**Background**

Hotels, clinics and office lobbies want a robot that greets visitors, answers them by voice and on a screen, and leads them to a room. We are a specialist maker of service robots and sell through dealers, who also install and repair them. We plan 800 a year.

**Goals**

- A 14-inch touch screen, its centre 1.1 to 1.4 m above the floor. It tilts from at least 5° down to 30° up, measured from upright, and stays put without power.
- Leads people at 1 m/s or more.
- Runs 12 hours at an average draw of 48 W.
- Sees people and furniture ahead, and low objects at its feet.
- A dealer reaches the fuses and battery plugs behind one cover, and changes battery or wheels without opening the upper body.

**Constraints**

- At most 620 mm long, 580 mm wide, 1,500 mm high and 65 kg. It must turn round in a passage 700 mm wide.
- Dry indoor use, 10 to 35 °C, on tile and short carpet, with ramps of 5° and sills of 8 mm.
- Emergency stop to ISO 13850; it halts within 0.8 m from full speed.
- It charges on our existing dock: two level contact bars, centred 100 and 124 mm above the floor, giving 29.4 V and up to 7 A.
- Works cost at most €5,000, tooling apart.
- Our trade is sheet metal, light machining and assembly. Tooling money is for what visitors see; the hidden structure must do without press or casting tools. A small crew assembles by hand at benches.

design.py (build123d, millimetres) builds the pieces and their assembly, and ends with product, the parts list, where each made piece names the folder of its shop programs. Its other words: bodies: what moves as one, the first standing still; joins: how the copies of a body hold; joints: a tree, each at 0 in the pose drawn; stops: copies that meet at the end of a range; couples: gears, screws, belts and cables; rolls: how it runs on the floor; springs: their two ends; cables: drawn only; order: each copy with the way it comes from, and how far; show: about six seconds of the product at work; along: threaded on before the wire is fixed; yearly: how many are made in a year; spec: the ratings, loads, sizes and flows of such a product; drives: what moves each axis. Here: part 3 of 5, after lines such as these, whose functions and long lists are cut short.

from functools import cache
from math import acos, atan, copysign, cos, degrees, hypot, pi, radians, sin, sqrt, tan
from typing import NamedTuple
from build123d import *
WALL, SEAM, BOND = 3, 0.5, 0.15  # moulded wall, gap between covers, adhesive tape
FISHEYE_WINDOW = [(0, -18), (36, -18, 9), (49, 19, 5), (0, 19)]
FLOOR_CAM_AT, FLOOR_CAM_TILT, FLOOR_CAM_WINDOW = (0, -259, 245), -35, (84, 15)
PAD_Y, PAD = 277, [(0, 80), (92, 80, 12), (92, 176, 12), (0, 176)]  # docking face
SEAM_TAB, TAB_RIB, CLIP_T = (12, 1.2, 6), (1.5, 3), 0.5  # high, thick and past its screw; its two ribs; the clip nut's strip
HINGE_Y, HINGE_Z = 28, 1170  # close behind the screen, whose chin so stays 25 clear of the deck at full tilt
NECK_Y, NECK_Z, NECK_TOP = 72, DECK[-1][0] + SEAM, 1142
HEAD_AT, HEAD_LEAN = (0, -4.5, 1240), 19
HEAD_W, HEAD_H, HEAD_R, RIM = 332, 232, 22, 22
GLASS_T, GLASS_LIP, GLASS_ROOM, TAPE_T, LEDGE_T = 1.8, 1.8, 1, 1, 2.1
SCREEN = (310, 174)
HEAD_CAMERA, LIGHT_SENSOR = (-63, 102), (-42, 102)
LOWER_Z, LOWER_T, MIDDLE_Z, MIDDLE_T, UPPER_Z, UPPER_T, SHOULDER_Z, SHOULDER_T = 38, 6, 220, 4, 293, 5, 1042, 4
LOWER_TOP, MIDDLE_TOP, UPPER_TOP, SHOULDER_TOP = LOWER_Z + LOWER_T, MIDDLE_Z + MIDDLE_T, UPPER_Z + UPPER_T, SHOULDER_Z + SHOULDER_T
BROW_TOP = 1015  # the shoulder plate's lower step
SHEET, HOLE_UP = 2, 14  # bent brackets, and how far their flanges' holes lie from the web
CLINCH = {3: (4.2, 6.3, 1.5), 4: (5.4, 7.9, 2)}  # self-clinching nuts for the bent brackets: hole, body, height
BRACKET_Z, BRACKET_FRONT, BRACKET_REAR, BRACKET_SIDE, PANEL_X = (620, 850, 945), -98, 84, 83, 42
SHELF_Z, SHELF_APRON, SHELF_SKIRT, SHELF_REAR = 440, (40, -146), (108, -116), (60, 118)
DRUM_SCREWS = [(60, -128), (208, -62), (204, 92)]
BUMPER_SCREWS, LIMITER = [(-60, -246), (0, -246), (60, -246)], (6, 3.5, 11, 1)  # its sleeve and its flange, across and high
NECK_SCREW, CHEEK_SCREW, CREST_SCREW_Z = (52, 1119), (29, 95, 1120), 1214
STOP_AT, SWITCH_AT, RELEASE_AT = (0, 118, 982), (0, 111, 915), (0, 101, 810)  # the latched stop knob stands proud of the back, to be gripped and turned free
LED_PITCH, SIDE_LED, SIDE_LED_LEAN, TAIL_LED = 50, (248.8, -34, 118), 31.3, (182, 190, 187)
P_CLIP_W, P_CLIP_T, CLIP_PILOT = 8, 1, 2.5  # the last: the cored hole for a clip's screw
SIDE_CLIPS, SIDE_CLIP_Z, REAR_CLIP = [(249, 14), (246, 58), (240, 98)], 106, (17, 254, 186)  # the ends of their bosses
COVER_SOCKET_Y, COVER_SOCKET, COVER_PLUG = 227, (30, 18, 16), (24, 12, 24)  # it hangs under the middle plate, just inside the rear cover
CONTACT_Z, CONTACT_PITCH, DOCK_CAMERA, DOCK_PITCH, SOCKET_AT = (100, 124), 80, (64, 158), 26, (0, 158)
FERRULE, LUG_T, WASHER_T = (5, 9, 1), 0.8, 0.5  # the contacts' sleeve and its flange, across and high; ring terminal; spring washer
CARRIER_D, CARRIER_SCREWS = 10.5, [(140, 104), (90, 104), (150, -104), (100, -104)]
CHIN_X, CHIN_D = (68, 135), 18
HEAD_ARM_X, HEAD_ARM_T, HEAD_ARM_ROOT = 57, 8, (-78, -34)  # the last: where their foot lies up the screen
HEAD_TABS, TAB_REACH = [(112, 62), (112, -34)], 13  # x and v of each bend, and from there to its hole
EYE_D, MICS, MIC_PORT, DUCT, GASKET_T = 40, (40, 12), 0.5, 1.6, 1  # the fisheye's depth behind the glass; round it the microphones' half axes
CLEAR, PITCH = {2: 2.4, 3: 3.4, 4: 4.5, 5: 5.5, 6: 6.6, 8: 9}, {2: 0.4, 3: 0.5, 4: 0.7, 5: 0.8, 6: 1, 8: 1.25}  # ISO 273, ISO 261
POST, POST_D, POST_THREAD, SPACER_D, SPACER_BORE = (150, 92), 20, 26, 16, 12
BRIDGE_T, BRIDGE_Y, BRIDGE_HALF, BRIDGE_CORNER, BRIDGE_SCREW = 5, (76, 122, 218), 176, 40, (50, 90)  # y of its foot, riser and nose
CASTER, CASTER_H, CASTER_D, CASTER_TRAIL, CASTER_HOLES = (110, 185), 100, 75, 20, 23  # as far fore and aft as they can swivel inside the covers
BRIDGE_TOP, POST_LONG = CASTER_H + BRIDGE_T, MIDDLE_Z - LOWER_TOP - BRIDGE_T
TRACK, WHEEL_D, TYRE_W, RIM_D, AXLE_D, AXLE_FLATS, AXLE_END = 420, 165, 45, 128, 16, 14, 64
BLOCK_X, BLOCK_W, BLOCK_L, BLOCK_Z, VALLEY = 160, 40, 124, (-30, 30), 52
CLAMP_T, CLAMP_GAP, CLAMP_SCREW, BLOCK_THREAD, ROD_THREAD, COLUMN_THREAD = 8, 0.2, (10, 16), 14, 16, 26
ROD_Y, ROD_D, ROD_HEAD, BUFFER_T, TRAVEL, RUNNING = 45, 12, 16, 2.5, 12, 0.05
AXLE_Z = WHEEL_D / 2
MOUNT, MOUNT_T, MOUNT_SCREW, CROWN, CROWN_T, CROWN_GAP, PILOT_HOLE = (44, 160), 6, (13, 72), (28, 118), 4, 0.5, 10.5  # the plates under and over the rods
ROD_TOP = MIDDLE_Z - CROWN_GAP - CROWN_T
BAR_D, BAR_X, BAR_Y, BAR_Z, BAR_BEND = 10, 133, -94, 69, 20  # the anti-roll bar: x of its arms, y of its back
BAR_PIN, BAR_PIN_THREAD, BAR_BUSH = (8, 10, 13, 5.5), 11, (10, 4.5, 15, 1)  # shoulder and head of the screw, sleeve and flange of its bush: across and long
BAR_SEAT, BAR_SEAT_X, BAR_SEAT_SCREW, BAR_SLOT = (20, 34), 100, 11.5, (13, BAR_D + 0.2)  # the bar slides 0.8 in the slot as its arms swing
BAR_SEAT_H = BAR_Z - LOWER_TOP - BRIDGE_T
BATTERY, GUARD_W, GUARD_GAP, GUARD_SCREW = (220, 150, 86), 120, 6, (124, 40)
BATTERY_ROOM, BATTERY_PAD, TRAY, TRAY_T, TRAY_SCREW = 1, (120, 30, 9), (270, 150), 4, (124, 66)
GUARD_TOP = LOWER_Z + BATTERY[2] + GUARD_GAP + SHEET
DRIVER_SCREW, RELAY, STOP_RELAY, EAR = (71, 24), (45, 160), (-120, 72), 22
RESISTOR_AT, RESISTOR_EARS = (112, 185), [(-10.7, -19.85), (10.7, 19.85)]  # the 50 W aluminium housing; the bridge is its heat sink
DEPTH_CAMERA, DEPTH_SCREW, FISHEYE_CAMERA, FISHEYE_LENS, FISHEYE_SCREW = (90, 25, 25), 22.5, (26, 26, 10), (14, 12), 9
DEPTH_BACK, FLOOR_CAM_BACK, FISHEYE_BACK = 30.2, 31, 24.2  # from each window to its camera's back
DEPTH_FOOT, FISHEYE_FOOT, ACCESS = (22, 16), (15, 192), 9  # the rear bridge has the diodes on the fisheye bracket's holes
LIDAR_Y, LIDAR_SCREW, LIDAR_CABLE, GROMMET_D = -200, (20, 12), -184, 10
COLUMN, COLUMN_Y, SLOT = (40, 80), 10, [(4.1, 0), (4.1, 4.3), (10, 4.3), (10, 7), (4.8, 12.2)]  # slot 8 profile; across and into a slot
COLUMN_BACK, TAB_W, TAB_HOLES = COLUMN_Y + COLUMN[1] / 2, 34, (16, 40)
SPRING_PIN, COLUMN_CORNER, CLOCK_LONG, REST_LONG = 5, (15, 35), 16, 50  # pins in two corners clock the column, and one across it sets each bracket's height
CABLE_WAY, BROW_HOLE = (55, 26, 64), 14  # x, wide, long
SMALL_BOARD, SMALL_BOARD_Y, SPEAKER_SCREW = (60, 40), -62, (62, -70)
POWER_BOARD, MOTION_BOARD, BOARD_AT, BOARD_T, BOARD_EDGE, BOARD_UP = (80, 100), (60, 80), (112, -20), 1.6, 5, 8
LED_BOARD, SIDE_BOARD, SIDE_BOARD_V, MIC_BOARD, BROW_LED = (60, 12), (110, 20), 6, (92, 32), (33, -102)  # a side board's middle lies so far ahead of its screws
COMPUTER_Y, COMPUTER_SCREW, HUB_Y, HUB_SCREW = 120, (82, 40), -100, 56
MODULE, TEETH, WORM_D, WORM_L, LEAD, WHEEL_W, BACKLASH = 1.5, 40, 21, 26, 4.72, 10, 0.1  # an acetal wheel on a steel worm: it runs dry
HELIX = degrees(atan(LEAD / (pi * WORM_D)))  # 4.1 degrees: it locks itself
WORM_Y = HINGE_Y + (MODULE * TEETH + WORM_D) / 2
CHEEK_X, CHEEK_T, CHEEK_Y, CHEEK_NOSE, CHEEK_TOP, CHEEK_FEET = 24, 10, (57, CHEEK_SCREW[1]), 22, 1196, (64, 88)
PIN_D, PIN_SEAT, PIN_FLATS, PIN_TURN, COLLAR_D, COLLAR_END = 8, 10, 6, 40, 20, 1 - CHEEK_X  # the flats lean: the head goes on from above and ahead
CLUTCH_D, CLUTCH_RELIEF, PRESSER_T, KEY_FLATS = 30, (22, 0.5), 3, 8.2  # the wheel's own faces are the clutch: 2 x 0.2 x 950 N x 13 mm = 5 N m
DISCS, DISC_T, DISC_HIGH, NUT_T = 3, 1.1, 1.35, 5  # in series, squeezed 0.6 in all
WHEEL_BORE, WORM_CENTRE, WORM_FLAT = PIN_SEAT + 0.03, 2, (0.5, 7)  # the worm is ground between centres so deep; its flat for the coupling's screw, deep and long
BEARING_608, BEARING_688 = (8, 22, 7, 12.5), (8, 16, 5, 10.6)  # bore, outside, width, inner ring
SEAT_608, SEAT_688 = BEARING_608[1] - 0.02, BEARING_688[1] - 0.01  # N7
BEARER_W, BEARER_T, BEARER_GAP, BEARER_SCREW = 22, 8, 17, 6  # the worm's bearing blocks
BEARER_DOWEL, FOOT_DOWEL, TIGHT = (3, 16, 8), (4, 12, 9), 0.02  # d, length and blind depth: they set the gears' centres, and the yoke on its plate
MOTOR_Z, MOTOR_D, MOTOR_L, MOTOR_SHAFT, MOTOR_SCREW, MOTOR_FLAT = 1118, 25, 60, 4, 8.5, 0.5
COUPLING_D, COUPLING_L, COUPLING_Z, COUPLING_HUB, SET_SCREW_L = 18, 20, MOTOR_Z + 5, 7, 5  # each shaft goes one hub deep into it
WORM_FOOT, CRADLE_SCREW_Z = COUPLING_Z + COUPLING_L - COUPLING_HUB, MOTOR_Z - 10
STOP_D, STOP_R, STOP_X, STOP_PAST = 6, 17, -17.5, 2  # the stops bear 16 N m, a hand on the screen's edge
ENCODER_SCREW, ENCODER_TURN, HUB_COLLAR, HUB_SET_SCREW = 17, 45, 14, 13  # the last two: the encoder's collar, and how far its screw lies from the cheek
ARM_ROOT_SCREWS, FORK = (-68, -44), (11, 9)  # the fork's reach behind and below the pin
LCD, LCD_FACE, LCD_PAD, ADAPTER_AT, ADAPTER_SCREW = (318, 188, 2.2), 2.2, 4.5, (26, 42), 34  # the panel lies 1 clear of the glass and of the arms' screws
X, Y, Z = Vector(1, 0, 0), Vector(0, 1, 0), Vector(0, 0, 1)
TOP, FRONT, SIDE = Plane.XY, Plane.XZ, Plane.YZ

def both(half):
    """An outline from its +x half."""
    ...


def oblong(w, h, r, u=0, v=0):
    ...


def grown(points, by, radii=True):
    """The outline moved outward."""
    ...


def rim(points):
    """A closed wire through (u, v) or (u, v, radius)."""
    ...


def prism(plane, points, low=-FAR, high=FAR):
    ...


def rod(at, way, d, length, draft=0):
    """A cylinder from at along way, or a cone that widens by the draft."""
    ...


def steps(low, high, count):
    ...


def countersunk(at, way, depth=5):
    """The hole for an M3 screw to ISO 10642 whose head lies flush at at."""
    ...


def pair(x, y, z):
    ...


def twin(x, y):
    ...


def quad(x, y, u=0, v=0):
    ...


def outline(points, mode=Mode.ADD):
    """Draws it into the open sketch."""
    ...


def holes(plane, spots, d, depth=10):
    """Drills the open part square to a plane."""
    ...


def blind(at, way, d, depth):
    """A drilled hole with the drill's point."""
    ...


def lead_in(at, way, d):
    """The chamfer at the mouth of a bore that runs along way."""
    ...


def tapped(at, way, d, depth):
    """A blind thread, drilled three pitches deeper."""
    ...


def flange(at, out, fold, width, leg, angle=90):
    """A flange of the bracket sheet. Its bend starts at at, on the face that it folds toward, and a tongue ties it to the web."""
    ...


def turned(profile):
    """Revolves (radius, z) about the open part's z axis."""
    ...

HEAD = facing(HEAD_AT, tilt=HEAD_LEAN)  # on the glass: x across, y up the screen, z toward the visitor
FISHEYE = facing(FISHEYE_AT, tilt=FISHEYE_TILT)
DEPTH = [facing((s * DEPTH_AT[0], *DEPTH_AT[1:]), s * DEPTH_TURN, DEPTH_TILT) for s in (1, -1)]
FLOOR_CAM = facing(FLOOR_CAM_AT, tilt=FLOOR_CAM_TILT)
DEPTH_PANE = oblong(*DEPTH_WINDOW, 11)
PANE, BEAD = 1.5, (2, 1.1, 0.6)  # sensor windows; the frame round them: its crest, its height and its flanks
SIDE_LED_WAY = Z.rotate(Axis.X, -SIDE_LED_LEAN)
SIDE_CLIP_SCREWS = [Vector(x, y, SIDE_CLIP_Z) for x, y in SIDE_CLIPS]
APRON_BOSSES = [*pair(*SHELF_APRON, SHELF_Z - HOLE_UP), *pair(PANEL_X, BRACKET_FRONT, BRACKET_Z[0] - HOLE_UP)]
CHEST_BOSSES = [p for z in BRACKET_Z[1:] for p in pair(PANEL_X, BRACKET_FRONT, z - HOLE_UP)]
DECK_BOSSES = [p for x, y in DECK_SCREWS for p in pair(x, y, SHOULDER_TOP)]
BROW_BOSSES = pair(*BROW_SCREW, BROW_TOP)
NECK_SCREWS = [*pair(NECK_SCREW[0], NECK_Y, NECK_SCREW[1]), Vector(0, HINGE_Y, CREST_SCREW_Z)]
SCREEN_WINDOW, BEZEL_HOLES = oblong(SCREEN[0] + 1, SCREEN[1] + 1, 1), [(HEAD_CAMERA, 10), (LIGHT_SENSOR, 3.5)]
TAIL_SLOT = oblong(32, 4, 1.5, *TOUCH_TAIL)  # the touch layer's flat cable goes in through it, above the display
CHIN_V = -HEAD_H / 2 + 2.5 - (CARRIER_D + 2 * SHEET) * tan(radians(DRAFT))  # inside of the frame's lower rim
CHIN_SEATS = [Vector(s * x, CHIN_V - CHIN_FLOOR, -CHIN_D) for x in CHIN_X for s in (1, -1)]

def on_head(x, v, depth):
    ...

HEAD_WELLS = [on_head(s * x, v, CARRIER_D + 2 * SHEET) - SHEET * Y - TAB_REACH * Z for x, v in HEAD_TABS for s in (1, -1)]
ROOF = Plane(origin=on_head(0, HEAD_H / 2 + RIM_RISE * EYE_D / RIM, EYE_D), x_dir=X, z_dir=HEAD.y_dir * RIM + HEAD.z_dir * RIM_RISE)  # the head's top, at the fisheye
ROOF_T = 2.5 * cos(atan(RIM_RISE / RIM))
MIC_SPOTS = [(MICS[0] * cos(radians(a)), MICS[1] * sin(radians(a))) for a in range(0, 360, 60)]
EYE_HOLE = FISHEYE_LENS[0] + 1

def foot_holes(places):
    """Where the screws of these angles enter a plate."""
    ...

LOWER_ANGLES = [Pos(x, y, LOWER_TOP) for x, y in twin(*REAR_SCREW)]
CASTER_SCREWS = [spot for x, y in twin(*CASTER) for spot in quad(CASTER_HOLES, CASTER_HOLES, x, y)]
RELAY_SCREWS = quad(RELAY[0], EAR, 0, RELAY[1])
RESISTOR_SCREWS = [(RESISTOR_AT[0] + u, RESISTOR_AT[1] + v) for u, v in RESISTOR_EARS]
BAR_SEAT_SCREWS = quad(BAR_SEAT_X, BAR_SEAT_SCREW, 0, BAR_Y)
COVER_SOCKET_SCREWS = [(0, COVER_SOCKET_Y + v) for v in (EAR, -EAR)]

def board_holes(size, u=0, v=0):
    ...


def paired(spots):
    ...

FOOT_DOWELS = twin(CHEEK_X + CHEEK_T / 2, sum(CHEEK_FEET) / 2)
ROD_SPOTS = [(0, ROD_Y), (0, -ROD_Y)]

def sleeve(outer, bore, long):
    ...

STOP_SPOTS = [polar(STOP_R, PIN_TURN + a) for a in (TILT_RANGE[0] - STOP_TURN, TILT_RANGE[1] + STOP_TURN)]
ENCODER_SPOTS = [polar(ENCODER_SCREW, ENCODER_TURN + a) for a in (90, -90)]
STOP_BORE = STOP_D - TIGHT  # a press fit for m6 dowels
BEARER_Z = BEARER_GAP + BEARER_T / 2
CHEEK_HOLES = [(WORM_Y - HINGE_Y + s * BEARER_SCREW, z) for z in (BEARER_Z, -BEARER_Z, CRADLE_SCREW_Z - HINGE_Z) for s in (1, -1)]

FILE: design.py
CHEEK_DOWELS = [(WORM_Y - HINGE_Y, z) for z in (BEARER_Z, -BEARER_Z)]
CHEEK_EDGE = [
    *((y - HINGE_Y, z - HINGE_Z, r) for y, z, r in ((CHEEK_Y[0], SHOULDER_TOP, 0), (CHEEK_Y[1], SHOULDER_TOP, 0), (CHEEK_Y[1], NECK_TOP - 6, 20), (WORM_Y + 11, CHEEK_TOP, 3))),
    (-CHEEK_NOSE, CHEEK_TOP - HINGE_Z, 20),
    (-CHEEK_NOSE, -CHEEK_NOSE, 20),
    (CHEEK_Y[0] - HINGE_Y, -CHEEK_NOSE, 12),
]
CHEEK_WINDOW, CHEEK_LIP = oblong(18, 34, 6, sum(CHEEK_Y) / 2 - HINGE_Y, -87), 18


def make_left_cheek():
    """One side of the yoke. The hinge is its z axis, and its inner face lies at z = 0."""
    foot, rear = CHEEK_EDGE[1][1], CHEEK_EDGE[1][0]
    with BuildPart() as cheek:
        with BuildSketch():
            outline(CHEEK_EDGE)
            outline(CHEEK_WINDOW, Mode.SUBTRACT)
        extrude(amount=CHEEK_T)
        holes(TOP, [(0, 0)], SEAT_608, BEARING_608[2])
        add(lead_in((0, 0, 0), Z, SEAT_608), mode=Mode.SUBTRACT)
        holes(TOP, [(0, 0)], CHEEK_LIP)
        holes(TOP, CHEEK_HOLES, CLEAR[3])
        holes(TOP, CHEEK_DOWELS, BEARER_DOWEL[0] - TIGHT)
        add(blind((FOOT_DOWELS[0][1] - HINGE_Y, foot, CHEEK_T / 2), Y, FOOT_DOWEL[0] - TIGHT, FOOT_DOWEL[2]), mode=Mode.SUBTRACT)
        add([tapped((y - HINGE_Y, foot, CHEEK_T / 2), Y, 5, 12) for y in CHEEK_FEET], mode=Mode.SUBTRACT)
        add(tapped((rear, CHEEK_SCREW[2] - HINGE_Z, CHEEK_T / 2), -X, 4, 8), mode=Mode.SUBTRACT)
    return cheek.part


def make_right_cheek():
    """It also holds the two stop pins and the encoder."""
    other = mirror(make_left_cheek(), TOP)
    with BuildPart() as cheek:
        add(other)
        holes(TOP, STOP_SPOTS, STOP_BORE)
        holes(TOP, ENCODER_SPOTS, 3)
    return cheek.part


BEARER_LIP = 13


def make_bearing_block():
    """Lies between the cheeks, and holds one end of the worm."""
    with BuildPart() as block:
        with BuildSketch():
            Rectangle(2 * CHEEK_X, BEARER_W)
        extrude(amount=-BEARER_T)
        holes(TOP, [(0, 0)], SEAT_688, BEARING_688[2])
        add(lead_in((0, 0, 0), -Z, SEAT_688), mode=Mode.SUBTRACT)
        holes(TOP, [(0, 0)], BEARER_LIP)
        add([tapped((x, y, -BEARER_T / 2), -X * copysign(1, x), 3, 8) for x, y in quad(CHEEK_X, BEARER_SCREW)], mode=Mode.SUBTRACT)
        add([blind((s * CHEEK_X, 0, -BEARER_T / 2), -s * X, BEARER_DOWEL[0] + TIGHT, BEARER_DOWEL[2]) for s in (1, -1)], mode=Mode.SUBTRACT)
    return block.part


def make_motor_cradle():
    """Holds the motor under the worm; the flexible coupling takes up what lies between their axes."""
    t, side, toe = SHEET, CHEEK_X, CRADLE_SCREW_Z - MOTOR_Z - 6
    with BuildPart() as cradle:
        with BuildSketch(FRONT):
            outline(both([(0, t), (side, t, 2 * t), (side, toe), (side - t, toe), (side - t, 0, t), (0, 0)]))
        extrude(amount=BEARER_W / 2, both=True)
        holes(TOP, [(0, 0)], 7.2)
        holes(TOP, twin(MOTOR_SCREW, 0), CLEAR[3])
        holes(SIDE, twin(BEARER_SCREW, CRADLE_SCREW_Z - MOTOR_Z), CLINCH[3][0], side)
    return cradle.part


WORM_TIP, WORM_ROOT = WORM_D / 2 + MODULE, WORM_D / 2 - 1.25 * MODULE
WORM_CHAMFER = 4
WORM_ENDS = (WORM_FOOT - HINGE_Z, BEARER_GAP + BEARING_688[2] + 1)


def worm_gap(r):
    """Half the width of the worm's groove at that radius."""
    return LEAD / 4 + BACKLASH / 2 + (r - WORM_D / 2) * tan(radians(20))


def make_worm():
    """Single start, right hand. Its foot, ground with the journals, has a flat for the coupling."""
    (low, high), journal, collar, half = WORM_ENDS, BEARING_688[0] / 2, PIN_SEAT / 2, WORM_L / 2
    shank = [(journal, BEARER_GAP), (collar, BEARER_GAP), (collar, half), (WORM_TIP - WORM_CHAMFER, half), (WORM_TIP, half - WORM_CHAMFER)]
    end = lambda z, out: [(0, z - out * WORM_CENTRE), (WORM_CENTRE * tan(radians(30)), z), (journal - 0.4, z), (journal, z - out * 0.4)]
    with BuildPart() as worm:
        turned([*end(high, 1), *shank, *((r, -z) for r, z in shank[::-1]), *end(low, -1)[::-1]])
        section = Face(FRONT * rim([(r, s * worm_gap(r)) for r, s in ((WORM_ROOT, -1), (WORM_TIP + 0.2, -1), (WORM_TIP + 0.2, 1), (WORM_ROOT, 1))]))
        groove = Solid.sweep(section, Wire([Edge.make_helix(LEAD, LEAD, WORM_D / 2)]), is_frenet=True)
        for turn in range(-3, 3):
            add(Pos(0, 0, turn * LEAD) * groove, mode=Mode.SUBTRACT)
        add(prism(TOP, oblong(2 * WORM_FLAT[0], 2 * journal, 0, -journal), low, low + WORM_FLAT[1]), mode=Mode.SUBTRACT)
    return worm.part

def make_worm_wheel():
    """Involute teeth at the worm's lead angle. It is free on the pin but for the clutch, which bears outside the relief in each face."""
    r = MODULE * TEETH / 2 / cos(radians(HELIX))
    pressure, twist = atan(tan(radians(20)) / cos(radians(HELIX))), degrees(WHEEL_W * tan(radians(HELIX)) / r)
    base, root, tip = r * cos(pressure), r - 1.25 * MODULE, r + MODULE
    involute = lambda a: tan(a) - a
    half = lambda at: pi / 2 / TEETH - BACKLASH / 2 / r + involute(pressure) - involute(acos(min(base / at, 1)))
    spot = lambda at, a: Vector(at * cos(a), at * sin(a), -WHEEL_W / 2)
    edges = []
    for k in range(TEETH):
        a, step = 2 * pi * k / TEETH - radians(twist) / 2, 2 * pi / TEETH
        up, down = ([spot(at, a + s * half(at)) for at in (root, r - 0.1, tip)] for s in (-1, 1))
        edges += [Edge.make_three_point_arc(*up), Edge.make_line(up[2], down[2]), Edge.make_three_point_arc(*down[::-1]), Edge.make_line(down[0], spot(root, a + step - half(root)))]
    with BuildPart() as wheel:
        add(Solid.extrude_linear_with_rotation(Face(Wire(edges)), (0, 0, 0), Z * WHEEL_W, twist))
        holes(TOP, [(0, 0)], WHEEL_BORE)
        for way in (Z, -Z):
            add([rod(-way * WHEEL_W / 2, way, *CLUTCH_RELIEF), lead_in(way * (CLUTCH_RELIEF[1] - WHEEL_W / 2), way, WHEEL_BORE)], mode=Mode.SUBTRACT)
    return wheel.part


COLLAR_Z, PIN_END = -WHEEL_W / 2, HEAD_ARM_X + HEAD_ARM_T
DISC_Z, PIN_CROSS = PRESSER_T - COLLAR_Z, HEAD_ARM_X + HEAD_ARM_T / 2
NUT_Z, RUN_OUT, FLANGE_Z = DISC_Z + DISCS * DISC_HIGH, 3, COLLAR_Z - PRESSER_T


def make_hinge_pin():
    """8 k5 in the bearings. Two nuts on M10 x 0.75 set the clutch against its flange; flats key the pressure plate and the head's arms."""
    r, seat, collar, end = PIN_D / 2, PIN_SEAT / 2, COLLAR_D / 2, PIN_END
    with BuildPart() as pin:
        turned([(0, -end), (r - 0.4, -end), (r, 0.4 - end), (r, -CHEEK_X), (seat, -CHEEK_X), (seat, COLLAR_END), (collar, COLLAR_END), (collar, FLANGE_Z), (CLUTCH_D / 2, FLANGE_Z), (CLUTCH_D / 2, COLLAR_Z), (seat, COLLAR_Z), (seat, CHEEK_X), (r, CHEEK_X), (r, end - 0.4), (r - 0.4, end), (0, end)])
        with BuildSketch(FRONT):
            with Locations(*quad((PIN_FLATS - RUNNING) / 2 + 2, HEAD_ARM_X + HEAD_ARM_T)):
                Rectangle(4, 2 * HEAD_ARM_T)
            for x, z in twin(KEY_FLATS / 2 + 4, CHEEK_X):
                outline(oblong(8, 2 * (CHEEK_X + COLLAR_Z + RUN_OUT), RUN_OUT, x, z))
        extrude(amount=PIN_D, both=True, mode=Mode.SUBTRACT)
        holes(SIDE, [(0, PIN_CROSS), (0, -PIN_CROSS)], 3.2)
        holes(SIDE, [(0, STOP_X)], STOP_BORE, COLLAR_D)
    return pin.part


def make_pressure_plate():
    """Turns with the pin, so that the slipping clutch can't turn the nuts."""
    with BuildPart() as plate:
        with BuildSketch():
            Circle(CLUTCH_D / 2)
        extrude(amount=PRESSER_T)
        with BuildSketch():
            Circle(PIN_SEAT / 2 + 0.15)
            Rectangle(KEY_FLATS + 0.3, COLLAR_D, mode=Mode.INTERSECT)
        extrude(amount=PRESSER_T, mode=Mode.SUBTRACT)
    return plate.part


INTO_ARM = Vector(-HEAD.z_dir.Y, -HEAD.z_dir.Z, 0).rotate(Axis.Z, -PIN_TURN)


def arm_root(v):
    """A point on the carrier's back, in the hinge pin's axes."""
    at = on_head(0, v, CARRIER_D + SHEET)
    return tuple(Vector(at.Y - HINGE_Y, at.Z - HINGE_Z).rotate(Axis.Z, -PIN_TURN))[:2]


def make_head_arm(stock=0):
    """Its fork drops over the flats of the hinge pin, which is its z axis; the blank has stock in the fork."""
    (rear, low), flat, top = FORK, PIN_FLATS / 2 - stock, PIN_D / 2 - stock
    fork = [(-flat - 1 - stock, -low), (-flat, 1 + stock - low), (-flat, top, 1.5), (flat, top, 1.5), (flat, 1 + stock - low), (flat + 1 + stock, -low)]
    with BuildPart() as arm:
        with BuildSketch():
            outline([arm_root(HEAD_ARM_ROOT[0]), (-15, -low, 10), *fork, (rear, -low, 1), (rear, 10, 6), arm_root(HEAD_ARM_ROOT[1])])
        extrude(amount=HEAD_ARM_T / 2, both=True)
        add([rod((rear, 0, 0), -X, CLEAR[3], rear), tapped((-flat, 0, 0), -X, 3, 7)], mode=Mode.SUBTRACT)
        add([tapped((*arm_root(v), 0), INTO_ARM, 4, 10) for v in ARM_ROOT_SCREWS], mode=Mode.SUBTRACT)
    return arm.part


def make_screen_carrier():
    """In the head's own axes. Its chin flange takes the frame, and four tabs the rear cover."""
    back, low, high = -CARRIER_D - SHEET, CHIN_V + 2.5 * SHEET, HEAD_H / 2 - 6
    with BuildPart() as carrier:
        with BuildSketch(TOP.offset(back)):
            outline(both([(0, low), (HEAD_W / 2 - 5, low, 15), (HEAD_W / 2 - 5, high, 15), (0, high)]))
            for x, v in paired(HEAD_TABS):
                outline(oblong(22, 27, 1, x, v + SHEET - 13.5), Mode.SUBTRACT)
            outline(oblong(22, 8, 3, ADAPTER_AT[0] - 17, 8), Mode.SUBTRACT)
            outline(grown(TAIL_SLOT, 2), Mode.SUBTRACT)
            outline(oblong(8, 12, 3, HEAD_CAMERA[0] + 10, HEAD_CAMERA[1] - 4), Mode.SUBTRACT)
        extrude(amount=SHEET)
        add(flange((0, CHIN_V + 2 * SHEET, back), -Y, -Z, 2 * CHIN_X[1] + 14, RIM - CARRIER_D - 2 * SHEET))
        add([flange((x, v, back), -Y, -Z, 16, TAB_REACH + 7, HEAD_LEAN) for x, v in paired(HEAD_TABS)])
        holes(TOP.offset(back), paired(CARRIER_SCREWS), 2.5, 3)
        holes(TOP.offset(back), paired((PIN_CROSS, v) for v in ARM_ROOT_SCREWS), CLEAR[4], 3)
        holes(TOP.offset(back), [(ADAPTER_AT[0] + u, ADAPTER_AT[1]) for u in (ADAPTER_SCREW, -ADAPTER_SCREW)], CLINCH[3][0], 3)
        holes(FRONT.offset(-CHIN_V), [(p.X, p.Z) for p in CHIN_SEATS], CLINCH[3][0], 3)
        upright = lambda at, way: Plane(HEAD.location.inverse() * Plane(origin=at, x_dir=X, z_dir=way).location)
        for at in HEAD_WELLS:
            holes(upright(at, Y), [(0, 0)], CLINCH[4][0], 3)
    return carrier.part


# ---------------------------------------------------------------- windows, contacts and boards
def pane(edge, lens=0):
    with BuildPart() as window:
        with BuildSketch():
            outline(edge)
            if lens:
                Circle(lens / 2, mode=Mode.SUBTRACT)
        extrude(amount=PANE)
    return window.part


def make_fisheye_window():
    return pane(both(FISHEYE_WINDOW), FISHEYE_LENS[0] + 1)


def make_depth_window():
    return pane(DEPTH_PANE)


def make_floor_window():
    return pane(oblong(FLOOR_CAM_WINDOW[0] - 4, FLOOR_CAM_WINDOW[1] - 1, 4.5))


GLASS = grown(oblong(HEAD_W, HEAD_H, HEAD_R), -GLASS_LIP - GLASS_ROOM)


def make_glass_tape():
    """Black adhesive foam: the soft bed of the cover glass."""
    with BuildPart() as tape:
        with BuildSketch():
            outline(GLASS)
            outline(SCREEN_WINDOW, Mode.SUBTRACT)
            outline(TAIL_SLOT, Mode.SUBTRACT)
        extrude(amount=TAPE_T)
        for at, d in BEZEL_HOLES:
            holes(TOP, [at], d)
    return tape.part


def make_microphone_gasket():
    """Closed-cell adhesive foam: it bonds the board under the roof, and seals each microphone to its own hole.."""
    with BuildPart() as gasket:
        with BuildSketch():
            RectangleRounded(*MIC_BOARD, 2)
        extrude(amount=GASKET_T)
        holes(TOP, [(0, 0)], EYE_HOLE)
        holes(TOP, MIC_SPOTS, DUCT + 0.6)
    return gasket.part


CONTACT_T = 3


def make_charging_contact():
    with BuildPart() as contact:
        with BuildSketch():
            RectangleRounded(CONTACT_PITCH + 30, 14, 4)
        extrude(amount=CONTACT_T)
        add([countersunk(Vector(x, y, CONTACT_T), Z) for x, y in twin(CONTACT_PITCH / 2, 0)], mode=Mode.SUBTRACT)
    return contact.part


def bare_board(size, screws, d=3.2, eye=0):
    with BuildPart() as board:
        with BuildSketch():
            RectangleRounded(*size, 2)
            if eye:
                Circle(eye / 2, mode=Mode.SUBTRACT)
        extrude(amount=BOARD_T)
        holes(TOP, screws, d)
    return board.part


def make_power_board():
    return bare_board(POWER_BOARD, board_holes(POWER_BOARD))


def make_motion_board():
    return bare_board(MOTION_BOARD, board_holes(MOTION_BOARD))


def make_neck_board():
    return bare_board(SMALL_BOARD, board_holes(SMALL_BOARD))


def make_microphone_board():
    """The microphones hear through it; its bare side lies against the roof."""
    return bare_board(MIC_BOARD, MIC_SPOTS, MIC_PORT, EYE_HOLE)


def make_light_board():
    return bare_board(LED_BOARD, twin(LED_PITCH / 2, 0), CLEAR[2])


def make_tail_light_board():
    """Its lamps stand in a row across it, behind the tail lamp."""
    return bare_board(LED_BOARD, twin(LED_PITCH / 2, 0), CLEAR[2])


def make_side_light_board():
    """Side-firing lamps along its front edge light the whole guide."""
    return bare_board(SIDE_BOARD, twin(LED_PITCH / 2, -SIDE_BOARD_V), CLEAR[2])


# ---------------------------------------------------------------- bought units
def block(w, h, low, high, r=2, u=0, v=0):
    return prism(TOP, oblong(w, h, r, u, v), low, high)


def socket(at, way, w=12, h=7):
    """The shroud of a keyed plug: it stands 6 out from at."""
    plane = Plane(origin=at, x_dir=Z.cross(way) if abs(way.Z) < 0.5 else X, z_dir=way)
    return prism(plane, oblong(w, h, 0), -1, 6).cut(prism(plane, [(1 - w / 2, 1 - h / 2), (w / 2 - 1, 1 - h / 2), (w / 2 - 2, h / 2 - 1), (2 - w / 2, h / 2 - 1)], 4.5, 7))


def make_hub_stator():
    """Axle and windings of a 6.5-inch hub motor; the axle points to -x."""
    shoulder = BLOCK_X + BLOCK_W / 2 - TRACK / 2
    with BuildPart() as stator:
        add([rod((-AXLE_END, 0, 0), X, AXLE_D, AXLE_END + 17), rod((-15, 0, 0), X, RIM_D - 14, 30)])
        add([prism(SIDE, oblong(20, 4, 0, 0, s * (AXLE_FLATS / 2 + 2)), -AXLE_END, shoulder) for s in (1, -1)], mode=Mode.SUBTRACT)
        add(rod((-AXLE_END, 0, 0), X, 8, 30), mode=Mode.SUBTRACT)
    return stator.part


def make_hub_rotor():
    r, w, bore = RIM_D / 2, TYRE_W / 2 - 1, AXLE_D / 2 + RUNNING
    with BuildPart() as rotor:
        with BuildSketch():
            outline([(-w, bore), (-w, r), (w, r), (w, r - 8), (w - 1.5, r - 12), (w - 1.5, 22), (w, 18), (w, 0), (17.5, 0), (17.5, bore), (15.5, bore), (15.5, r - 6), (-15.5, r - 6), (-15.5, bore)])
        revolve(axis=Axis.X)
    return rotor.part


def make_tyre():
    with BuildPart() as tyre:
        with BuildSketch():
            outline([(-TYRE_W / 2, RIM_D / 2), (TYRE_W / 2, RIM_D / 2), (TYRE_W / 2, WHEEL_D / 2, 12), (-TYRE_W / 2, WHEEL_D / 2, 12)])
        revolve(axis=Axis.X)
    return tyre.part


CASTER_PLATE, CASTER_AXLE = 3, (0, CASTER_TRAIL, CASTER_D / 2)


def make_caster_plate():
    with BuildPart() as plate:
        add([block(60, 60, CASTER_H - CASTER_PLATE, CASTER_H, 6), rod((0, 0, CASTER_H - 10), Z, 44, 8), rod((0, 0, CASTER_H - 16), Z, 10, 8), rod((0, 0, CASTER_H - 18), Z, 16, 2.9)])
        holes(TOP.offset(CASTER_H), quad(CASTER_HOLES, CASTER_HOLES), CLEAR[5])
    return plate.part


def make_caster_fork():
    _, trail, axle = CASTER_AXLE
    leg = [(-13, CASTER_H - 12), (trail - 6, axle - 8, 6), (trail + 10, axle - 8, 6), (13, CASTER_H - 12)]
    with BuildPart() as fork:
        add([rod((0, 0, CASTER_H - 15), Z, 42, 4.9), prism(SIDE, leg, 13, 15.5), prism(SIDE, leg, -15.5, -13), rod((-17, trail, axle), X, 8, 34)])
        holes(TOP.offset(CASTER_H - 12), [(0, 0)], 10.1, 4)
    return fork.part


def make_caster_wheel():
    r = CASTER_D / 2
    with BuildPart() as wheel:
        with BuildSketch():
            outline(both([(0, 4.05), (12.8, 4.05), (12.8, 9), (8, 11), (8, r - 11), (12, r - 9), (12, r, 7), (0, r)]))
        revolve(axis=Axis.X)
    return wheel.part


BATTERY_PLUGS = [(x, GUARD_W / 2 + 8, BATTERY[2]) for x in (-85, -RELAY[0], 20)]  # data, load, charge


def make_battery():
    with BuildPart() as battery:
        add(block(*BATTERY[:2], 0, BATTERY[2], 6))
        add([socket(at, Z, 24, 10) for at in BATTERY_PLUGS])
    return battery.part


def make_wheel_driver():
    with BuildPart() as driver:
        add([block(154, 97, 0, 3), block(128, 97, 3, 24), *(block(2, 97, 24, 31, 0, x) for x in range(-54, 55, 12))])
        add([socket((s * 64, 0, 15), s * X, 24, 10) for s in (1, -1)] + [socket((x, 48.5, 15), Y, 18, 10) for x in (RELAY[0], 0)])
        holes(TOP, quad(*DRIVER_SCREW), CLEAR[4], 4)
    return driver.part


def eared(w, h, high):
    """A case on two ears, with a terminal on each side and one on top."""
    with BuildPart() as unit:
        add([block(12, 2 * EAR + 12, 0, 2, 4), block(w, h, 0, high), socket((w / 2, 0, 12), X), socket((-w / 2, 0, 12), -X), socket((0, 0, high), Z)])
        holes(TOP, [(0, EAR), (0, -EAR)], CLEAR[4], 3)
    return unit.part


def make_contactor():
    return eared(30, 30, 32)


def make_stop_relay():
    return eared(30, 32, 36)


def make_brake_relay():
    return eared(30, 28, 30)


def make_diode_module():
    """SOT-227, with its four terminals on top."""
    with BuildPart() as module:
        add([block(38, 12, 0, 2, 3), block(22, 25, 0, 9), *(rod((x, y, 9), Z, 8, 3) for x, y in quad(6, 7))])
        holes(TOP, twin(FISHEYE_FOOT[0], 0), 4.2, 3)
    return module.part


def make_fuse_box():
    return eared(30, 26, 22)


def make_brake_resistor():
    """In a finned aluminium housing, with a tag at each end."""
    with BuildPart() as resistor:
        add([block(16, 49, 0, 15, 0), *(block(9, 9, 0, 2, 1, u * 0.95, v) for u, v in RESISTOR_EARS), rod((0, -33, 8), Y, 3, 66)])
        add([block(1.5, 49, 13, 15, 0, x) for x in (-4, 0, 4)], mode=Mode.SUBTRACT)
        holes(TOP, RESISTOR_EARS, 3.2, 3)
        holes(TOP.offset(15), RESISTOR_EARS, 6, 13)
    return resistor.part


def make_cover_socket():
    """It stands on two ears, and its mouth is keyed by a rib."""
    (w, h, high), (wide, thick, _) = COVER_SOCKET, COVER_PLUG
    with BuildPart() as unit:
        add([block(12, 2 * EAR + 12, 0, 2, 4), block(w, h, 0, high)])
        add(block(wide + 0.2, thick + 0.2, high - 10, high, 1), mode=Mode.SUBTRACT)
        add(block(1.8, 2, high - 10, high, 0, 5, thick / 2))
        holes(TOP, [(0, EAR), (0, -EAR)], CLEAR[4], 3)
    return unit.part


def make_cover_plug():
    """In its socket's axes; its latch isn't drawn."""
    (wide, thick, long), tip = COVER_PLUG, COVER_SOCKET[2] - 10
    with BuildPart() as plug:
        add([block(wide, thick, tip, tip + long, 1), block(wide + 4, thick + 4, tip + long - 4, tip + long)])
        add(block(2, 2.2, tip, tip + 10.5, 0, 5, thick / 2), mode=Mode.SUBTRACT)
    return plug.part


def clip_loop(bore, reach):
    """The middle of a P-clip's loop: it lies beside the boss, so low that the loop's top is level with the tab's top."""
    return Vector(0, reach, P_CLIP_T - bore / 2)


def p_clip(bore, reach):
    """The leads run along x."""
    start = clip_loop(bore, reach) - X * P_CLIP_W / 2
    with BuildPart() as clip:
        add([block(P_CLIP_W, reach + 4, 0, 2 * P_CLIP_T, 0, 0, reach / 2 - 2), rod(start, X, bore + 2 * P_CLIP_T, P_CLIP_W)])
        add(rod(start, X, bore, P_CLIP_W), mode=Mode.SUBTRACT)
        holes(TOP, [(0, 0)], 3.2)
    return clip.part


def make_shoulder_screw():
    """ISO 7379; its shoulder seats at z = 0."""
    d, long, across, high = BAR_PIN
    r = (d - RUNNING) / 2
    with BuildPart() as pin:
        turned([(0, -BAR_PIN_THREAD), (2.4, -BAR_PIN_THREAD), (3, 0.6 - BAR_PIN_THREAD), (3, 0), (r - 0.3, 0), (r, 0.3), (r, long), (across / 2, long), (across / 2, long + high, 0.6), (0, long + high)])
        with BuildSketch(TOP.offset(long + high)):
            RegularPolygon(2, 6, major_radius=False)
        extrude(amount=-3.3, mode=Mode.SUBTRACT)
    return pin.part


def make_lidar():
    """It hangs from its base at z = 0."""
    with BuildPart() as lidar:
        turned([(0, 0), (28, 0), (28, -13, 2), (21.5, -14), (21.5, -26), (20.5, -27), (20.5, -37, 4), (0, -37)])
        add(block(8, 5, -4, 0, 0, 0, LIDAR_CABLE - LIDAR_Y), mode=Mode.SUBTRACT)
        holes(TOP, quad(*LIDAR_SCREW), 3, 7)
    return lidar.part


def grommet(hole, plate):
    r, bore, long = hole / 2 + 0.04, hole / 2 - 2, plate - 0.5
    with BuildPart() as ring:
        turned([(bore, -long), (r - 0.5, -long), (r, 0.5 - long), (r, 0), (r + 2, 0), (r + 2, 1.4, 0.6), (bore, 1.4, 0.6)])
    return ring.part


def make_edge_guard():
    """Lines a bracket's cable way; the bracket's top lies at z = 0."""
    way = oblong(*CABLE_WAY[1:], 10)
    with BuildPart() as guard:
        add([prism(TOP, grown(way, 0.04), -SHEET, 0), prism(TOP, grown(way, 1.5), 0, 1.2)])
        add(prism(TOP, grown(way, -1.2), -SHEET, 1.2), mode=Mode.SUBTRACT)
    return guard.part


def flanged_sleeve(bore, d, long, across, high):
    with BuildPart() as sleeve:
        turned([(bore / 2, 0), (d / 2, 0), (d / 2, -long), (across / 2, -long), (across / 2, -long - high), (bore / 2, -long - high)])
    return sleeve.part


def make_limiter():
    """Lets the screw pull tight, and squeezes the bumper's tongue by an eighth."""
    return flanged_sleeve(4.3, *LIMITER)


def make_contact_sleeve():
    """Carries current and screw force from the contact to the terminal: no plastic lies between them."""
    return flanged_sleeve(3.2, FERRULE[0], WALL, *FERRULE[1:])


def make_ring_terminal():
    with BuildPart() as terminal:
        add([rod((0, 0, 0), Z, 8, LUG_T), block(4, 12, 0, LUG_T, 0, 0, 6), rod((0, 7, 2.2), Y, 4.2, 7)])
        holes(TOP, [(0, 0)], 3.2)
    return terminal.part


def make_depth_camera():
    """Its back lies at z = 0, and it looks along +z."""
    w, h, deep = DEPTH_CAMERA
    with BuildPart() as camera:
        add([block(w, h, 0, deep, 12), socket((37, 0, 0), -Z, 9, 6)])
        holes(TOP.offset(deep), [(x, 0) for x in (-28, -9, 9, 28)], 10, 1.5)
        holes(TOP, twin(DEPTH_SCREW, 0), 3, 6)
    return camera.part


def fisheye_unit():
    (w, h, deep), (d, long) = FISHEYE_CAMERA, FISHEYE_LENS
    with BuildPart() as camera:
        add(block(w, h, 0, deep))
        turned([(0, deep), (d / 2, deep), (d / 2, deep + long - 0.4), (d / 2 - 1, deep + long - 0.4), (d / 2 - 1.5, deep + long - 2), (0, deep + long)])
    return camera.part


def make_fisheye_camera():
    """It is held by its back."""
    body = fisheye_unit()
    with BuildPart() as camera:
        add(body)
        holes(TOP, twin(FISHEYE_SCREW, 0), 3, 6)
    return camera.part


def make_top_fisheye_camera():
    """It is held by its threaded barrel."""
    return fisheye_unit()


LENS_RING = (22, 4, 0.5)  # across, high, pitch


def make_lens_ring():
    """Screws onto the upper fisheye's barrel, and clamps it in the roof."""
    (across, high, _), bore = LENS_RING, FISHEYE_LENS[0] / 2
    with BuildPart() as ring:
        turned([(bore, 0), (across / 2, 0), (across / 2, high - 1.5), (across / 2 - 1.5, high), (bore, high)])
    return ring.part


def make_docking_camera():
    """Its face lies at z = 0."""
    with BuildPart() as camera:
        add([block(DOCK_PITCH + 8, 20, -12, 0), rod((0, 0, 0), Z, 12, WALL)])
        holes(TOP, twin(DOCK_PITCH / 2, 0), 3, 7)
    return camera.part


def make_computer():
    with BuildPart() as computer:
        add([block(178, 104, 0, 2, 4), block(150, 104, 2, 24), *(block(2, 96, 24, 32, 0, x) for x in range(-66, 67, 11))])
        add([socket((x, -52, 13), -Y, 14) for x in (-62, -44, 30, 46, 62)])
        holes(TOP, quad(*COMPUTER_SCREW), CLEAR[4], 3)
    return computer.part


def make_usb_hub():
    with BuildPart() as hub:
        add([block(2 * HUB_SCREW + 14, 20, 0, 2, 4), block(100, 36, 0, 18), *(socket((x, 18, 10), Y) for x in (40, -40)), *(socket((x, -18, 10), -Y, 11) for x in range(-42, 43, 14))])
        holes(TOP, twin(HUB_SCREW, 0), CLEAR[4], 3)
    return hub.part


def make_amplifier():
    with BuildPart() as amplifier:
        add([block(*SMALL_BOARD, 0, BOARD_T), block(24, 22, BOARD_T, 12, 1), *(socket((x, 0, BOARD_T), Z, 8, 12) for x in (-22, 22))])
        holes(TOP, board_holes(SMALL_BOARD), 3.2)
    return amplifier.part


def make_speaker_box():
    with BuildPart() as box:
        add([block(2 * SPEAKER_SCREW[0] + 14, 16, 0, 2, 4), block(108, 68, 0, 54, 4, 0, -8), socket((-54, 14, 30), -X, 10)])
        add([rod((x, -42, 27), Y, 44, 9, -55) for x in (27, -27)], mode=Mode.SUBTRACT)
        holes(TOP, twin(SPEAKER_SCREW[0], 0), CLEAR[4], 3)
    return box.part


def panel_unit(thread, bezel, long):
    """A round unit for a panel hole, with two tags; the panel's face lies at z = 0."""
    with BuildPart() as unit:
        turned([(0, -long), (thread / 2, -long), (thread / 2, 0), (bezel / 2, 0), (bezel / 2, 1), (bezel / 2 - 1, 2), (thread / 2 - 2, 2), (thread / 2 - 2, 1), (0, 1)])
        add([block(0.8, 4, -long - 6, -long, 0, x) for x in (3, -3)])
    return unit.part


def make_stop_switch():
    """For a 22 mm panel hole."""
    body = panel_unit(22, 29, 34)
    with BuildPart() as switch:
        add(body)
        holes(TOP, [(0, 0)], 14.1, 10)
    return switch.part


def make_stop_knob():
    with BuildPart() as knob:
        turned([(0, -6), (7, -6), (7, 8), (18, 8, 1), (18, 15, 4), (0, 18)])
    return knob.part


def make_power_switch():
    return panel_unit(19, 22, 26)


def make_release_button():
    return panel_unit(22, 29, 26)


def make_charge_socket():
    return panel_unit(16, 19, 16)


def make_tilt_motor():
    """A 25 mm gear motor; its face lies at z = 0."""
    with BuildPart() as motor:
        add([rod((0, 0, 0), -Z, MOTOR_D, 22), rod((0, 0, 0), -Z, MOTOR_D - 0.6, MOTOR_L), rod((0, 0, 0), Z, 7, 2.5), *(block(0.6, 2.5, -MOTOR_L - 4, -MOTOR_L, 0, x) for x in (8, -8))])
        holes(TOP, twin(MOTOR_SCREW, 0), 3, 6)
        holes(TOP, [(0, 0)], MOTOR_SHAFT + RUNNING, 8)
    return motor.part


def make_tilt_motor_shaft():
    with BuildPart() as shaft:
        add(rod((0, 0, -7.9), Z, MOTOR_SHAFT - 0.02, 19.9))
        add(block(6, 2 * MOTOR_FLAT, 4, 13, 0, 0, MOTOR_SHAFT / 2), mode=Mode.SUBTRACT)
    return shaft.part


COUPLING_SCREWS = [(MOTOR_SHAFT / 2 - MOTOR_FLAT, COUPLING_HUB / 2), (BEARING_688[0] / 2 - WORM_FLAT[0], COUPLING_L - COUPLING_HUB / 2)]  # y of each shaft's flat, z


def make_coupling():
    """Two hubs, and between them the beams, which are drawn as three cuts."""
    r, small, large = COUPLING_D / 2, MOTOR_SHAFT / 2, BEARING_688[0] / 2 + 0.005
    with BuildPart() as coupling:
        turned([(small + 0.3, 0), (r, 0), (r, COUPLING_L), (large + 0.3, COUPLING_L), (large, COUPLING_L - 0.3), (large, COUPLING_HUB), (small, COUPLING_HUB), (small, 0.3)])
        add([block(COUPLING_D, 2 * COUPLING_D, z - 0.25, z + 0.25, 0, 3 * (-1) ** k) for k, z in enumerate(steps(COUPLING_HUB + 1.2, COUPLING_L - COUPLING_HUB - 1.2, 3))], mode=Mode.SUBTRACT)
        add([rod((0, 0, z), Y, 3, r) for _, z in COUPLING_SCREWS], mode=Mode.SUBTRACT)
    return coupling.part


def make_encoder():
    with BuildPart() as encoder:
        add([block(10, 2 * ENCODER_SCREW + 8, 0, 2, 4), rod((0, 0, 0), Z, 26, 10)])
        holes(TOP, [(0, ENCODER_SCREW), (0, -ENCODER_SCREW)], 3.2)
        holes(TOP, [(0, 0)], 12.1, 11)
    return encoder.part


def make_encoder_hub():
    bore, collar = PIN_D / 2 + 0.01, HUB_COLLAR / 2
    with BuildPart() as hub:
        turned([(bore, 0.5), (6, 0.5), (6, 10.2), (collar, 10.2), (collar, 16), (bore, 16)])
        add(rod((0, 0, HUB_SET_SCREW), Y, 3, collar), mode=Mode.SUBTRACT)
    return hub.part


def make_disc_spring():
    """DIN 2093 A 20, squeezed from 1.55."""
    bore, r, rise = 5.1, 10, DISC_HIGH - DISC_T
    with BuildPart() as disc:
        turned([(bore, rise), (r - 0.5, 0), (r, 0), (r, DISC_T), (bore + 0.5, DISC_HIGH), (bore, DISC_HIGH)])
    return disc.part


def make_slot_nut():
    """For an 8 mm slot, where its sprung ball holds it; the profile's face lies at z = 0."""
    lip = SLOT[1][1]
    with BuildPart() as nut:
        add(prism(FRONT, both([(0, -1.2), (3.9, -1.2), (3.9, -lip), (7.5, -lip), (7.5, -8), (5, -10.5), (0, -10.5)]), -9, 9))
        with Locations((0, 6, 2 - SLOT[-1][1])):
            Sphere(2)
        holes(TOP, [(0, 0)], 6, 12)
    return nut.part


def make_clip_nut():
    """It is pushed onto a tab from -y; the tab's outside lies at z = 0."""
    t, grip, bend = CLIP_T, SEAM_TAB[1], -SEAM_TAB[2] - 0.3
    with BuildPart() as clip:
        add(prism(SIDE, [(4, t), (bend - t, t, 1), (bend - t, -grip - t, 1), (4, -grip - t), (4, -grip), (bend, -grip, t), (bend, 0, t), (4, 0)], -4, 4))
        add(rod((0, 0, -grip), -Z, 4.2, 2.5))
        holes(TOP, [(0, 0)], 3)
        holes(TOP.offset(t), [(0, 0)], CLEAR[3], t)
    return clip.part


def make_cover_glass():
    with BuildPart() as glass:
        with BuildSketch():
            outline(GLASS)
        extrude(amount=-GLASS_T)
    return glass.part


LEDGE = GLASS_T + TAPE_T + LEDGE_T + BOND  # what is bonded behind the frame's ledge begins this deep


def make_display():
    with BuildPart() as display:
        add([block(*LCD[:2], -LCD[2], 0, 1), block(*SCREEN, 0, LCD_FACE, 0.5)])
    return display.part


def make_head_camera():
    with BuildPart() as camera:
        add(block(16, 13, -3, 0, 1))
        turned([(0, 0), (4.6, 0), (4.6, 3), (3, 3), (2.6, 2), (0, 2.4)])
    return camera.part


def make_light_sensor():
    with BuildPart() as sensor:
        add([block(8, 8, -1.6, 0, 1), rod((0, 0, 0), Z, 3, 1.6)])
    return sensor.part


ADAPTER_T = 2.4


def make_display_adapter():
    with BuildPart() as adapter:
        add([block(2 * ADAPTER_SCREW + 12, 40, 0, ADAPTER_T), block(52, 34, 2, 9), *(socket((x, -17, 5.5), -Y, 14, 6.6) for x in (-17, 0, 17)), socket((0, 17, 5.5), Y, 30, 5)])
        holes(TOP, twin(ADAPTER_SCREW, 0), 3.2, 3)
    return adapter.part


# ---------------------------------------------------------------- standard parts
SCREW_NAMES = {"ISO4762": "Cap screw", "ISO7380": "Button screw", "ISO10642": "Countersunk screw", "ISO7045": "Pan screw", "ISO4026": "Set screw", "TAPPING": "Tapping screw"}
HEADS = {  # across, high, key
    "ISO4762": {3: (5.5, 3, 2.5), 4: (7, 4, 3), 5: (8.5, 5, 4), 6: (10, 6, 5), 8: (13, 8, 6)},
    "ISO7380": {3: (5.7, 1.65, 2), 4: (7.6, 2.2, 2.5), 5: (9.5, 2.75, 3), 6: (10.5, 3.3, 4), 8: (14, 4.4, 5)},
    "ISO10642": {3: (6.72, 1.86, 2)},
    "ISO7045": {2: (4, 1.6, 1.6)},
    "ISO4026": {3: (3, 0, 1.5)},
    "TAPPING": {2.2: (4.2, 1.83, 1.8), 2.9: (5.5, 2.41, 2.4), 3.5: (6.6, 2.9, 3)},
}


@cache
def screw(name):
    standard, size = name.split()
    d, long = map(float, size.lstrip("M").split("x"))
    across, high, key = HEADS[standard][d]
    r, head = d / 2, across / 2
    tip = [(0, -long), (0.2 * r, -long), (r, 0.8 * d - long)] if standard == "TAPPING" else [(0, -long), (0.76 * r, -long), (r, 0.12 * d - long)]
    crown = {
        "ISO4762": [(r, 0), (head, 0), (head, high, 0.1 * d), (0, high)],
        "ISO7380": [(r, 0), (head, 0), (head, 0.15 * high), (0.72 * head, 0.75 * high), (0.42 * head, high), (0, high)],
        "ISO10642": [(r, -high), (head, 0), (0, 0)],
        "ISO4026": [(r, 0), (0, 0)],
    }.get(standard, [(r, 0), (head, 0), (head, high, 0.5 * high), (0, high)])
    with BuildPart() as body:
        turned([*tip, *crown])
        with BuildSketch(TOP.offset(crown[-1][1])):
            if standard in ("TAPPING", "ISO7045"):
                Rectangle(key, key / 4)
                Rectangle(key / 4, key)
            else:
                RegularPolygon(key / 2, 6, major_radius=False)
        extrude(amount=-0.4 * d, mode=Mode.SUBTRACT)
    return body.part


def nut(d, flats, high):
    with BuildPart() as body:
        with BuildSketch():
            RegularPolygon(flats / 2, 6, major_radius=False)
            Circle(d / 2, mode=Mode.SUBTRACT)
        extrude(amount=high)
    return body.part


def dowel(d, long):
    with BuildPart() as pin:
        turned([(0, 0), (0.4 * d, 0), (d / 2, 0.1 * d), (d / 2, long - 0.1 * d), (0.4 * d, long), (0, long)])
    return pin.part


def insert(d, long):
    with BuildPart() as bush:
        turned([(d / 2, 0), (d / 2 + 0.5, 0), (d / 2 + 0.5, -long), (d / 2, -long)])
    return bush.part


def spring_pin(long):
    """Its slit is left out."""
    r = SPRING_PIN / 2
    with BuildPart() as pin:
        turned([(r - 1, 0), (r - 0.3, 0), (r, 1), (r, long - 1), (r - 0.3, long), (r - 1, long)])
    return pin.part


def clinch_nut(d):
    hole, body, high = CLINCH[d]
    with BuildPart() as piece:
        turned([(d / 2, -0.9), (hole / 2, -0.9), (hole / 2, 0), (body / 2, 0), (body / 2, high), (d / 2, high)])
    return piece.part


def inner_ring(bore, outer, wide, ring):
    return sleeve(ring, bore, wide)


def outer_ring(bore, outer, wide, ring):
    return sleeve(outer, ring + 0.1, wide)


# ---------------------------------------------------------------- where things lie
def aim(at, way=Z):
    """The place of a screw or nut that bears on at, its head toward way."""
    return Plane(origin=at, z_dir=way).location


def level(spots, z, way=Z):
    return [aim((x, y, z), way) for x, y in spots]


def on(places, spots, z, way=Z):
    """The same, in the axes of placed pieces."""
    return [place * spot for place in places for spot in level(spots, z, way)]


def through(points, way, grip):
    return [aim(Vector(p) + way * grip, way) for p in points]


def across(at):
    """A place whose z axis points to the robot's left, and whose x axis to its back."""
    return Plane(origin=at, x_dir=Y, z_dir=X).location


def on_pad(x, z, proud=0):
    return Plane(origin=(x, PAD_Y + proud, z), x_dir=-X, z_dir=Y).location


def mirrored(points):
    return [Vector(-p.X, p.Y, p.Z) for p in points]


def inward(points, grip, side):
    """Screws that go outward into the left (1) or the right (-1) of these bosses."""
    return through(points if side > 0 else mirrored(points), -X * side, grip)


SIDES = {"Left": 1, "Right": -1}
TURNS = [Location(), Rot(0, 0, 180)]
HUBS = [turn * Pos(TRACK / 2, 0, AXLE_Z) for turn in TURNS]
BLOCKS = [turn * Pos(BLOCK_X, 0, AXLE_Z) for turn in TURNS]
RODS = [turn * Pos(BLOCK_X, y) for turn in TURNS for y in (ROD_Y, -ROD_Y)]
MOUNTS, CROWNS = ([turn * Pos(BLOCK_X, 0, z) for turn in TURNS] for z in (LOWER_Z, ROD_TOP))
CASTERS = quad(*CASTER)
BAR_SEATS = [Pos(x, y, BAR_Z) * turn for turn in (Location(), Rot(180, 0, 0)) for x, y in twin(BAR_SEAT_X, BAR_Y)]  # the lower halves, then the upper
BAR_PINS = [turn * aim((BLOCK_X - BLOCK_W / 2, 0, BAR_Z), -X) for turn in TURNS]

BAR_BUSHES = [turn * aim((BAR_X + BAR_D / 2 - BAR_BUSH[1], 0, BAR_Z), -X) for turn in TURNS]
COVER_JOINT = Pos(0, COVER_SOCKET_Y, MIDDLE_Z) * Rot(0, 180, 0)
LEAD_CLIPS = [Plane(origin=(s * p.X, p.Y, p.Z), x_dir=s * Y, z_dir=-s * X).location for s in SIDES.values() for p in SIDE_CLIP_SCREWS]
REAR_CLIP_AT = Plane(origin=REAR_CLIP, x_dir=-Z, z_dir=-Y).location
BRACKETS = [Pos(0, 0, z) for z in BRACKET_Z]
SLOT_NUTS = [Plane(origin=(0, COLUMN_BACK, z + up), x_dir=-X, z_dir=Y).location for z in (SHELF_Z, *BRACKET_Z) for up in TAB_HOLES]
DEPTH_CAMERAS = [*(p.offset(-DEPTH_BACK).location for p in DEPTH), FLOOR_CAM.offset(-FLOOR_CAM_BACK).location]
MIC_GASKET = ROOF.offset(-ROOF_T - GASKET_T).location
FISHEYES = [FISHEYE.offset(-FISHEYE_BACK).location, MIC_GASKET * Pos(0, 0, -BOARD_T - FISHEYE_CAMERA[2])]
DOCK_CAMERAS = [on_pad(x, z, -WALL) for x, z in twin(*DOCK_CAMERA)]
CONTACTS = [on_pad(0, z) for z in CONTACT_Z]
TERMINALS, STAYS = ([place * Pos(s * hand * CONTACT_PITCH / 2, 0, -WALL - FERRULE[2]) * Rot(0, 0, 90 * s) * Rot(0, 180, 0) for place, s in zip(CONTACTS, (-1, 1))] for hand in (1, -1))
CONTACT_WASHERS = [*(place * Pos(0, 0, LUG_T) for place in TERMINALS), *STAYS]  # one screw of each contact takes its lead
PANEL_UNITS = [aim(STOP_AT, Y), aim(SWITCH_AT, Y), on_pad(*SOCKET_AT), aim(RELEASE_AT, Y)]
SIDE_BOARDS = [Plane(origin=(s * (SIDE_LED[0] - BOARD_T), *SIDE_LED[1:]), x_dir=s * SIDE_LED_WAY, z_dir=s * X).location * Pos(0, SIDE_BOARD_V) for s in (1, -1)]
TAIL_BOARDS = [Plane(origin=at - BOARD_T * Y, x_dir=Z, z_dir=Y).location for at in pair(*TAIL_LED)]
BROW_BOARDS = [Pos(x, y, BROW_TOP + 3) for x, y in twin(*BROW_LED)]
BASE_BOARDS = [Pos(x, y, UPPER_TOP + BOARD_UP) for x, y in twin(*BOARD_AT)[::-1]]
SMALL_BOARDS = [place * Pos(0, SMALL_BOARD_Y, SHEET + BOARD_UP) for place in BRACKETS[:2]]
HINGE = across((0, HINGE_Y, HINGE_Z))
PIN, PIN_BACK = HINGE * Rot(0, 0, PIN_TURN), Y.rotate(Axis.X, PIN_TURN)
DISC_SPRINGS = [PIN * Pos(0, 0, DISC_Z + (k + k % 2) * DISC_HIGH) * Rot(180 * (k % 2), 0, 0) for k in range(DISCS)]
CHEEKS = [HINGE * Pos(0, 0, s * CHEEK_X) for s in (1, -1)]
WORM, MOTOR = Pos(0, WORM_Y, HINGE_Z), Pos(0, WORM_Y, MOTOR_Z)
BEARERS = [WORM * Pos(0, 0, -BEARER_GAP), WORM * Rot(0, 180, 0) * Pos(0, 0, -BEARER_GAP)]
PIN_BEARINGS = [CHEEKS[0], CHEEKS[1] * Pos(0, 0, -BEARING_608[2])]
WORM_BEARINGS = [place * Pos(0, 0, -BEARING_688[2]) for place in BEARERS]
ENCODER = CHEEKS[1] * Pos(0, 0, -CHEEK_T) * Rot(0, 0, ENCODER_TURN) * Rot(0, 180, 0)
CARRIER_BACK = -CARRIER_D - SHEET
ADAPTER = HEAD.location * Pos(*ADAPTER_AT, CARRIER_BACK) * Rot(0, 180, 0)
BOSSES = {  # each takes an insert: the cover, and the way its bosses look
    "Drum-1": level(paired(DRUM_SCREWS), MIDDLE_Z),
    "Apron-1": through(APRON_BOSSES, Y, 0),
    "Chest panel-1": through(CHEST_BOSSES, Y, 0),
    "Deck-1": through(DECK_BOSSES, -Z, 0),
    "Light cover-1": through(BROW_BOSSES, -Z, 0),
    "Neck front-1": through(NECK_SCREWS, Y, 0),
}


def into(cover, grip):
    return [place * Pos(0, 0, grip) for place in BOSSES[cover]]


FIXINGS = {  # what they hold: the screw, and its places. Machine screws carry a locking patch
    "bridges": ("ISO7380 M6x12", level(quad(*BRIDGE_SCREW), LOWER_TOP + BRIDGE_T)),
    "casters": ("ISO7380 M5x8", on(TURNS, CASTER_SCREWS, CASTER_H - CASTER_PLATE, -Z)),
    "posts": ("ISO7380 M8x25", level(quad(*POST), LOWER_Z, -Z)),
    "guard": ("ISO7380 M4x6", level(quad(*GUARD_SCREW), LOWER_TOP + SHEET)),
    "driver": ("ISO7380 M4x8", level(quad(*DRIVER_SCREW), GUARD_TOP + 3)),
    "relays and fuses": ("ISO7380 M4x6", on(TURNS, RELAY_SCREWS, BRIDGE_TOP + 2)),
    "diodes": ("ISO7380 M4x6", level(twin(*FISHEYE_FOOT), BRIDGE_TOP + 2)),
    "resistor": ("ISO7380 M3x6", level(RESISTOR_SCREWS, BRIDGE_TOP + 2)),
    "bar bearings": ("ISO4762 M4x50", level(BAR_SEAT_SCREWS, BAR_Z + BAR_SEAT_H)),
    "cover socket": ("ISO7380 M4x6", level(COVER_SOCKET_SCREWS, MIDDLE_Z - 2, -Z)),
    **{f"{side} axle": ("ISO4762 M6x20", on([place], quad(*CLAMP_SCREW), AXLE_FLATS / 2 + CLAMP_T)) for side, place in zip(SIDES, BLOCKS)},
    **{f"{side} rod feet": ("ISO7380 M6x16", on([place], ROD_SPOTS, -MOUNT_T, -Z)) for side, place in zip(SIDES, MOUNTS)},
    **{f"{side} rod heads": ("ISO4762 M6x16", on([place], ROD_SPOTS, CROWN_T)) for side, place in zip(SIDES, CROWNS)},
    **{f"{side} mount": ("ISO7380 M6x12", on([place], quad(*MOUNT_SCREW), -MOUNT_T, -Z)) for side, place in zip(SIDES, MOUNTS)},
    "tray": ("ISO7380 M6x10", level(quad(*TRAY_SCREW), LOWER_Z - TRAY_T, -Z)),
    "fisheye": ("ISO7380 M3x6", on(FISHEYES[:1], twin(FISHEYE_SCREW, 0), -SHEET, -Z)),
    "fisheye bracket": ("ISO7380 M4x6", level(twin(FISHEYE_FOOT[0], -FISHEYE_FOOT[1]), BRIDGE_TOP + SHEET)),
    "lower angles": ("ISO7380 M4x8", level(foot_holes(LOWER_ANGLES), LOWER_TOP + SHEET)),
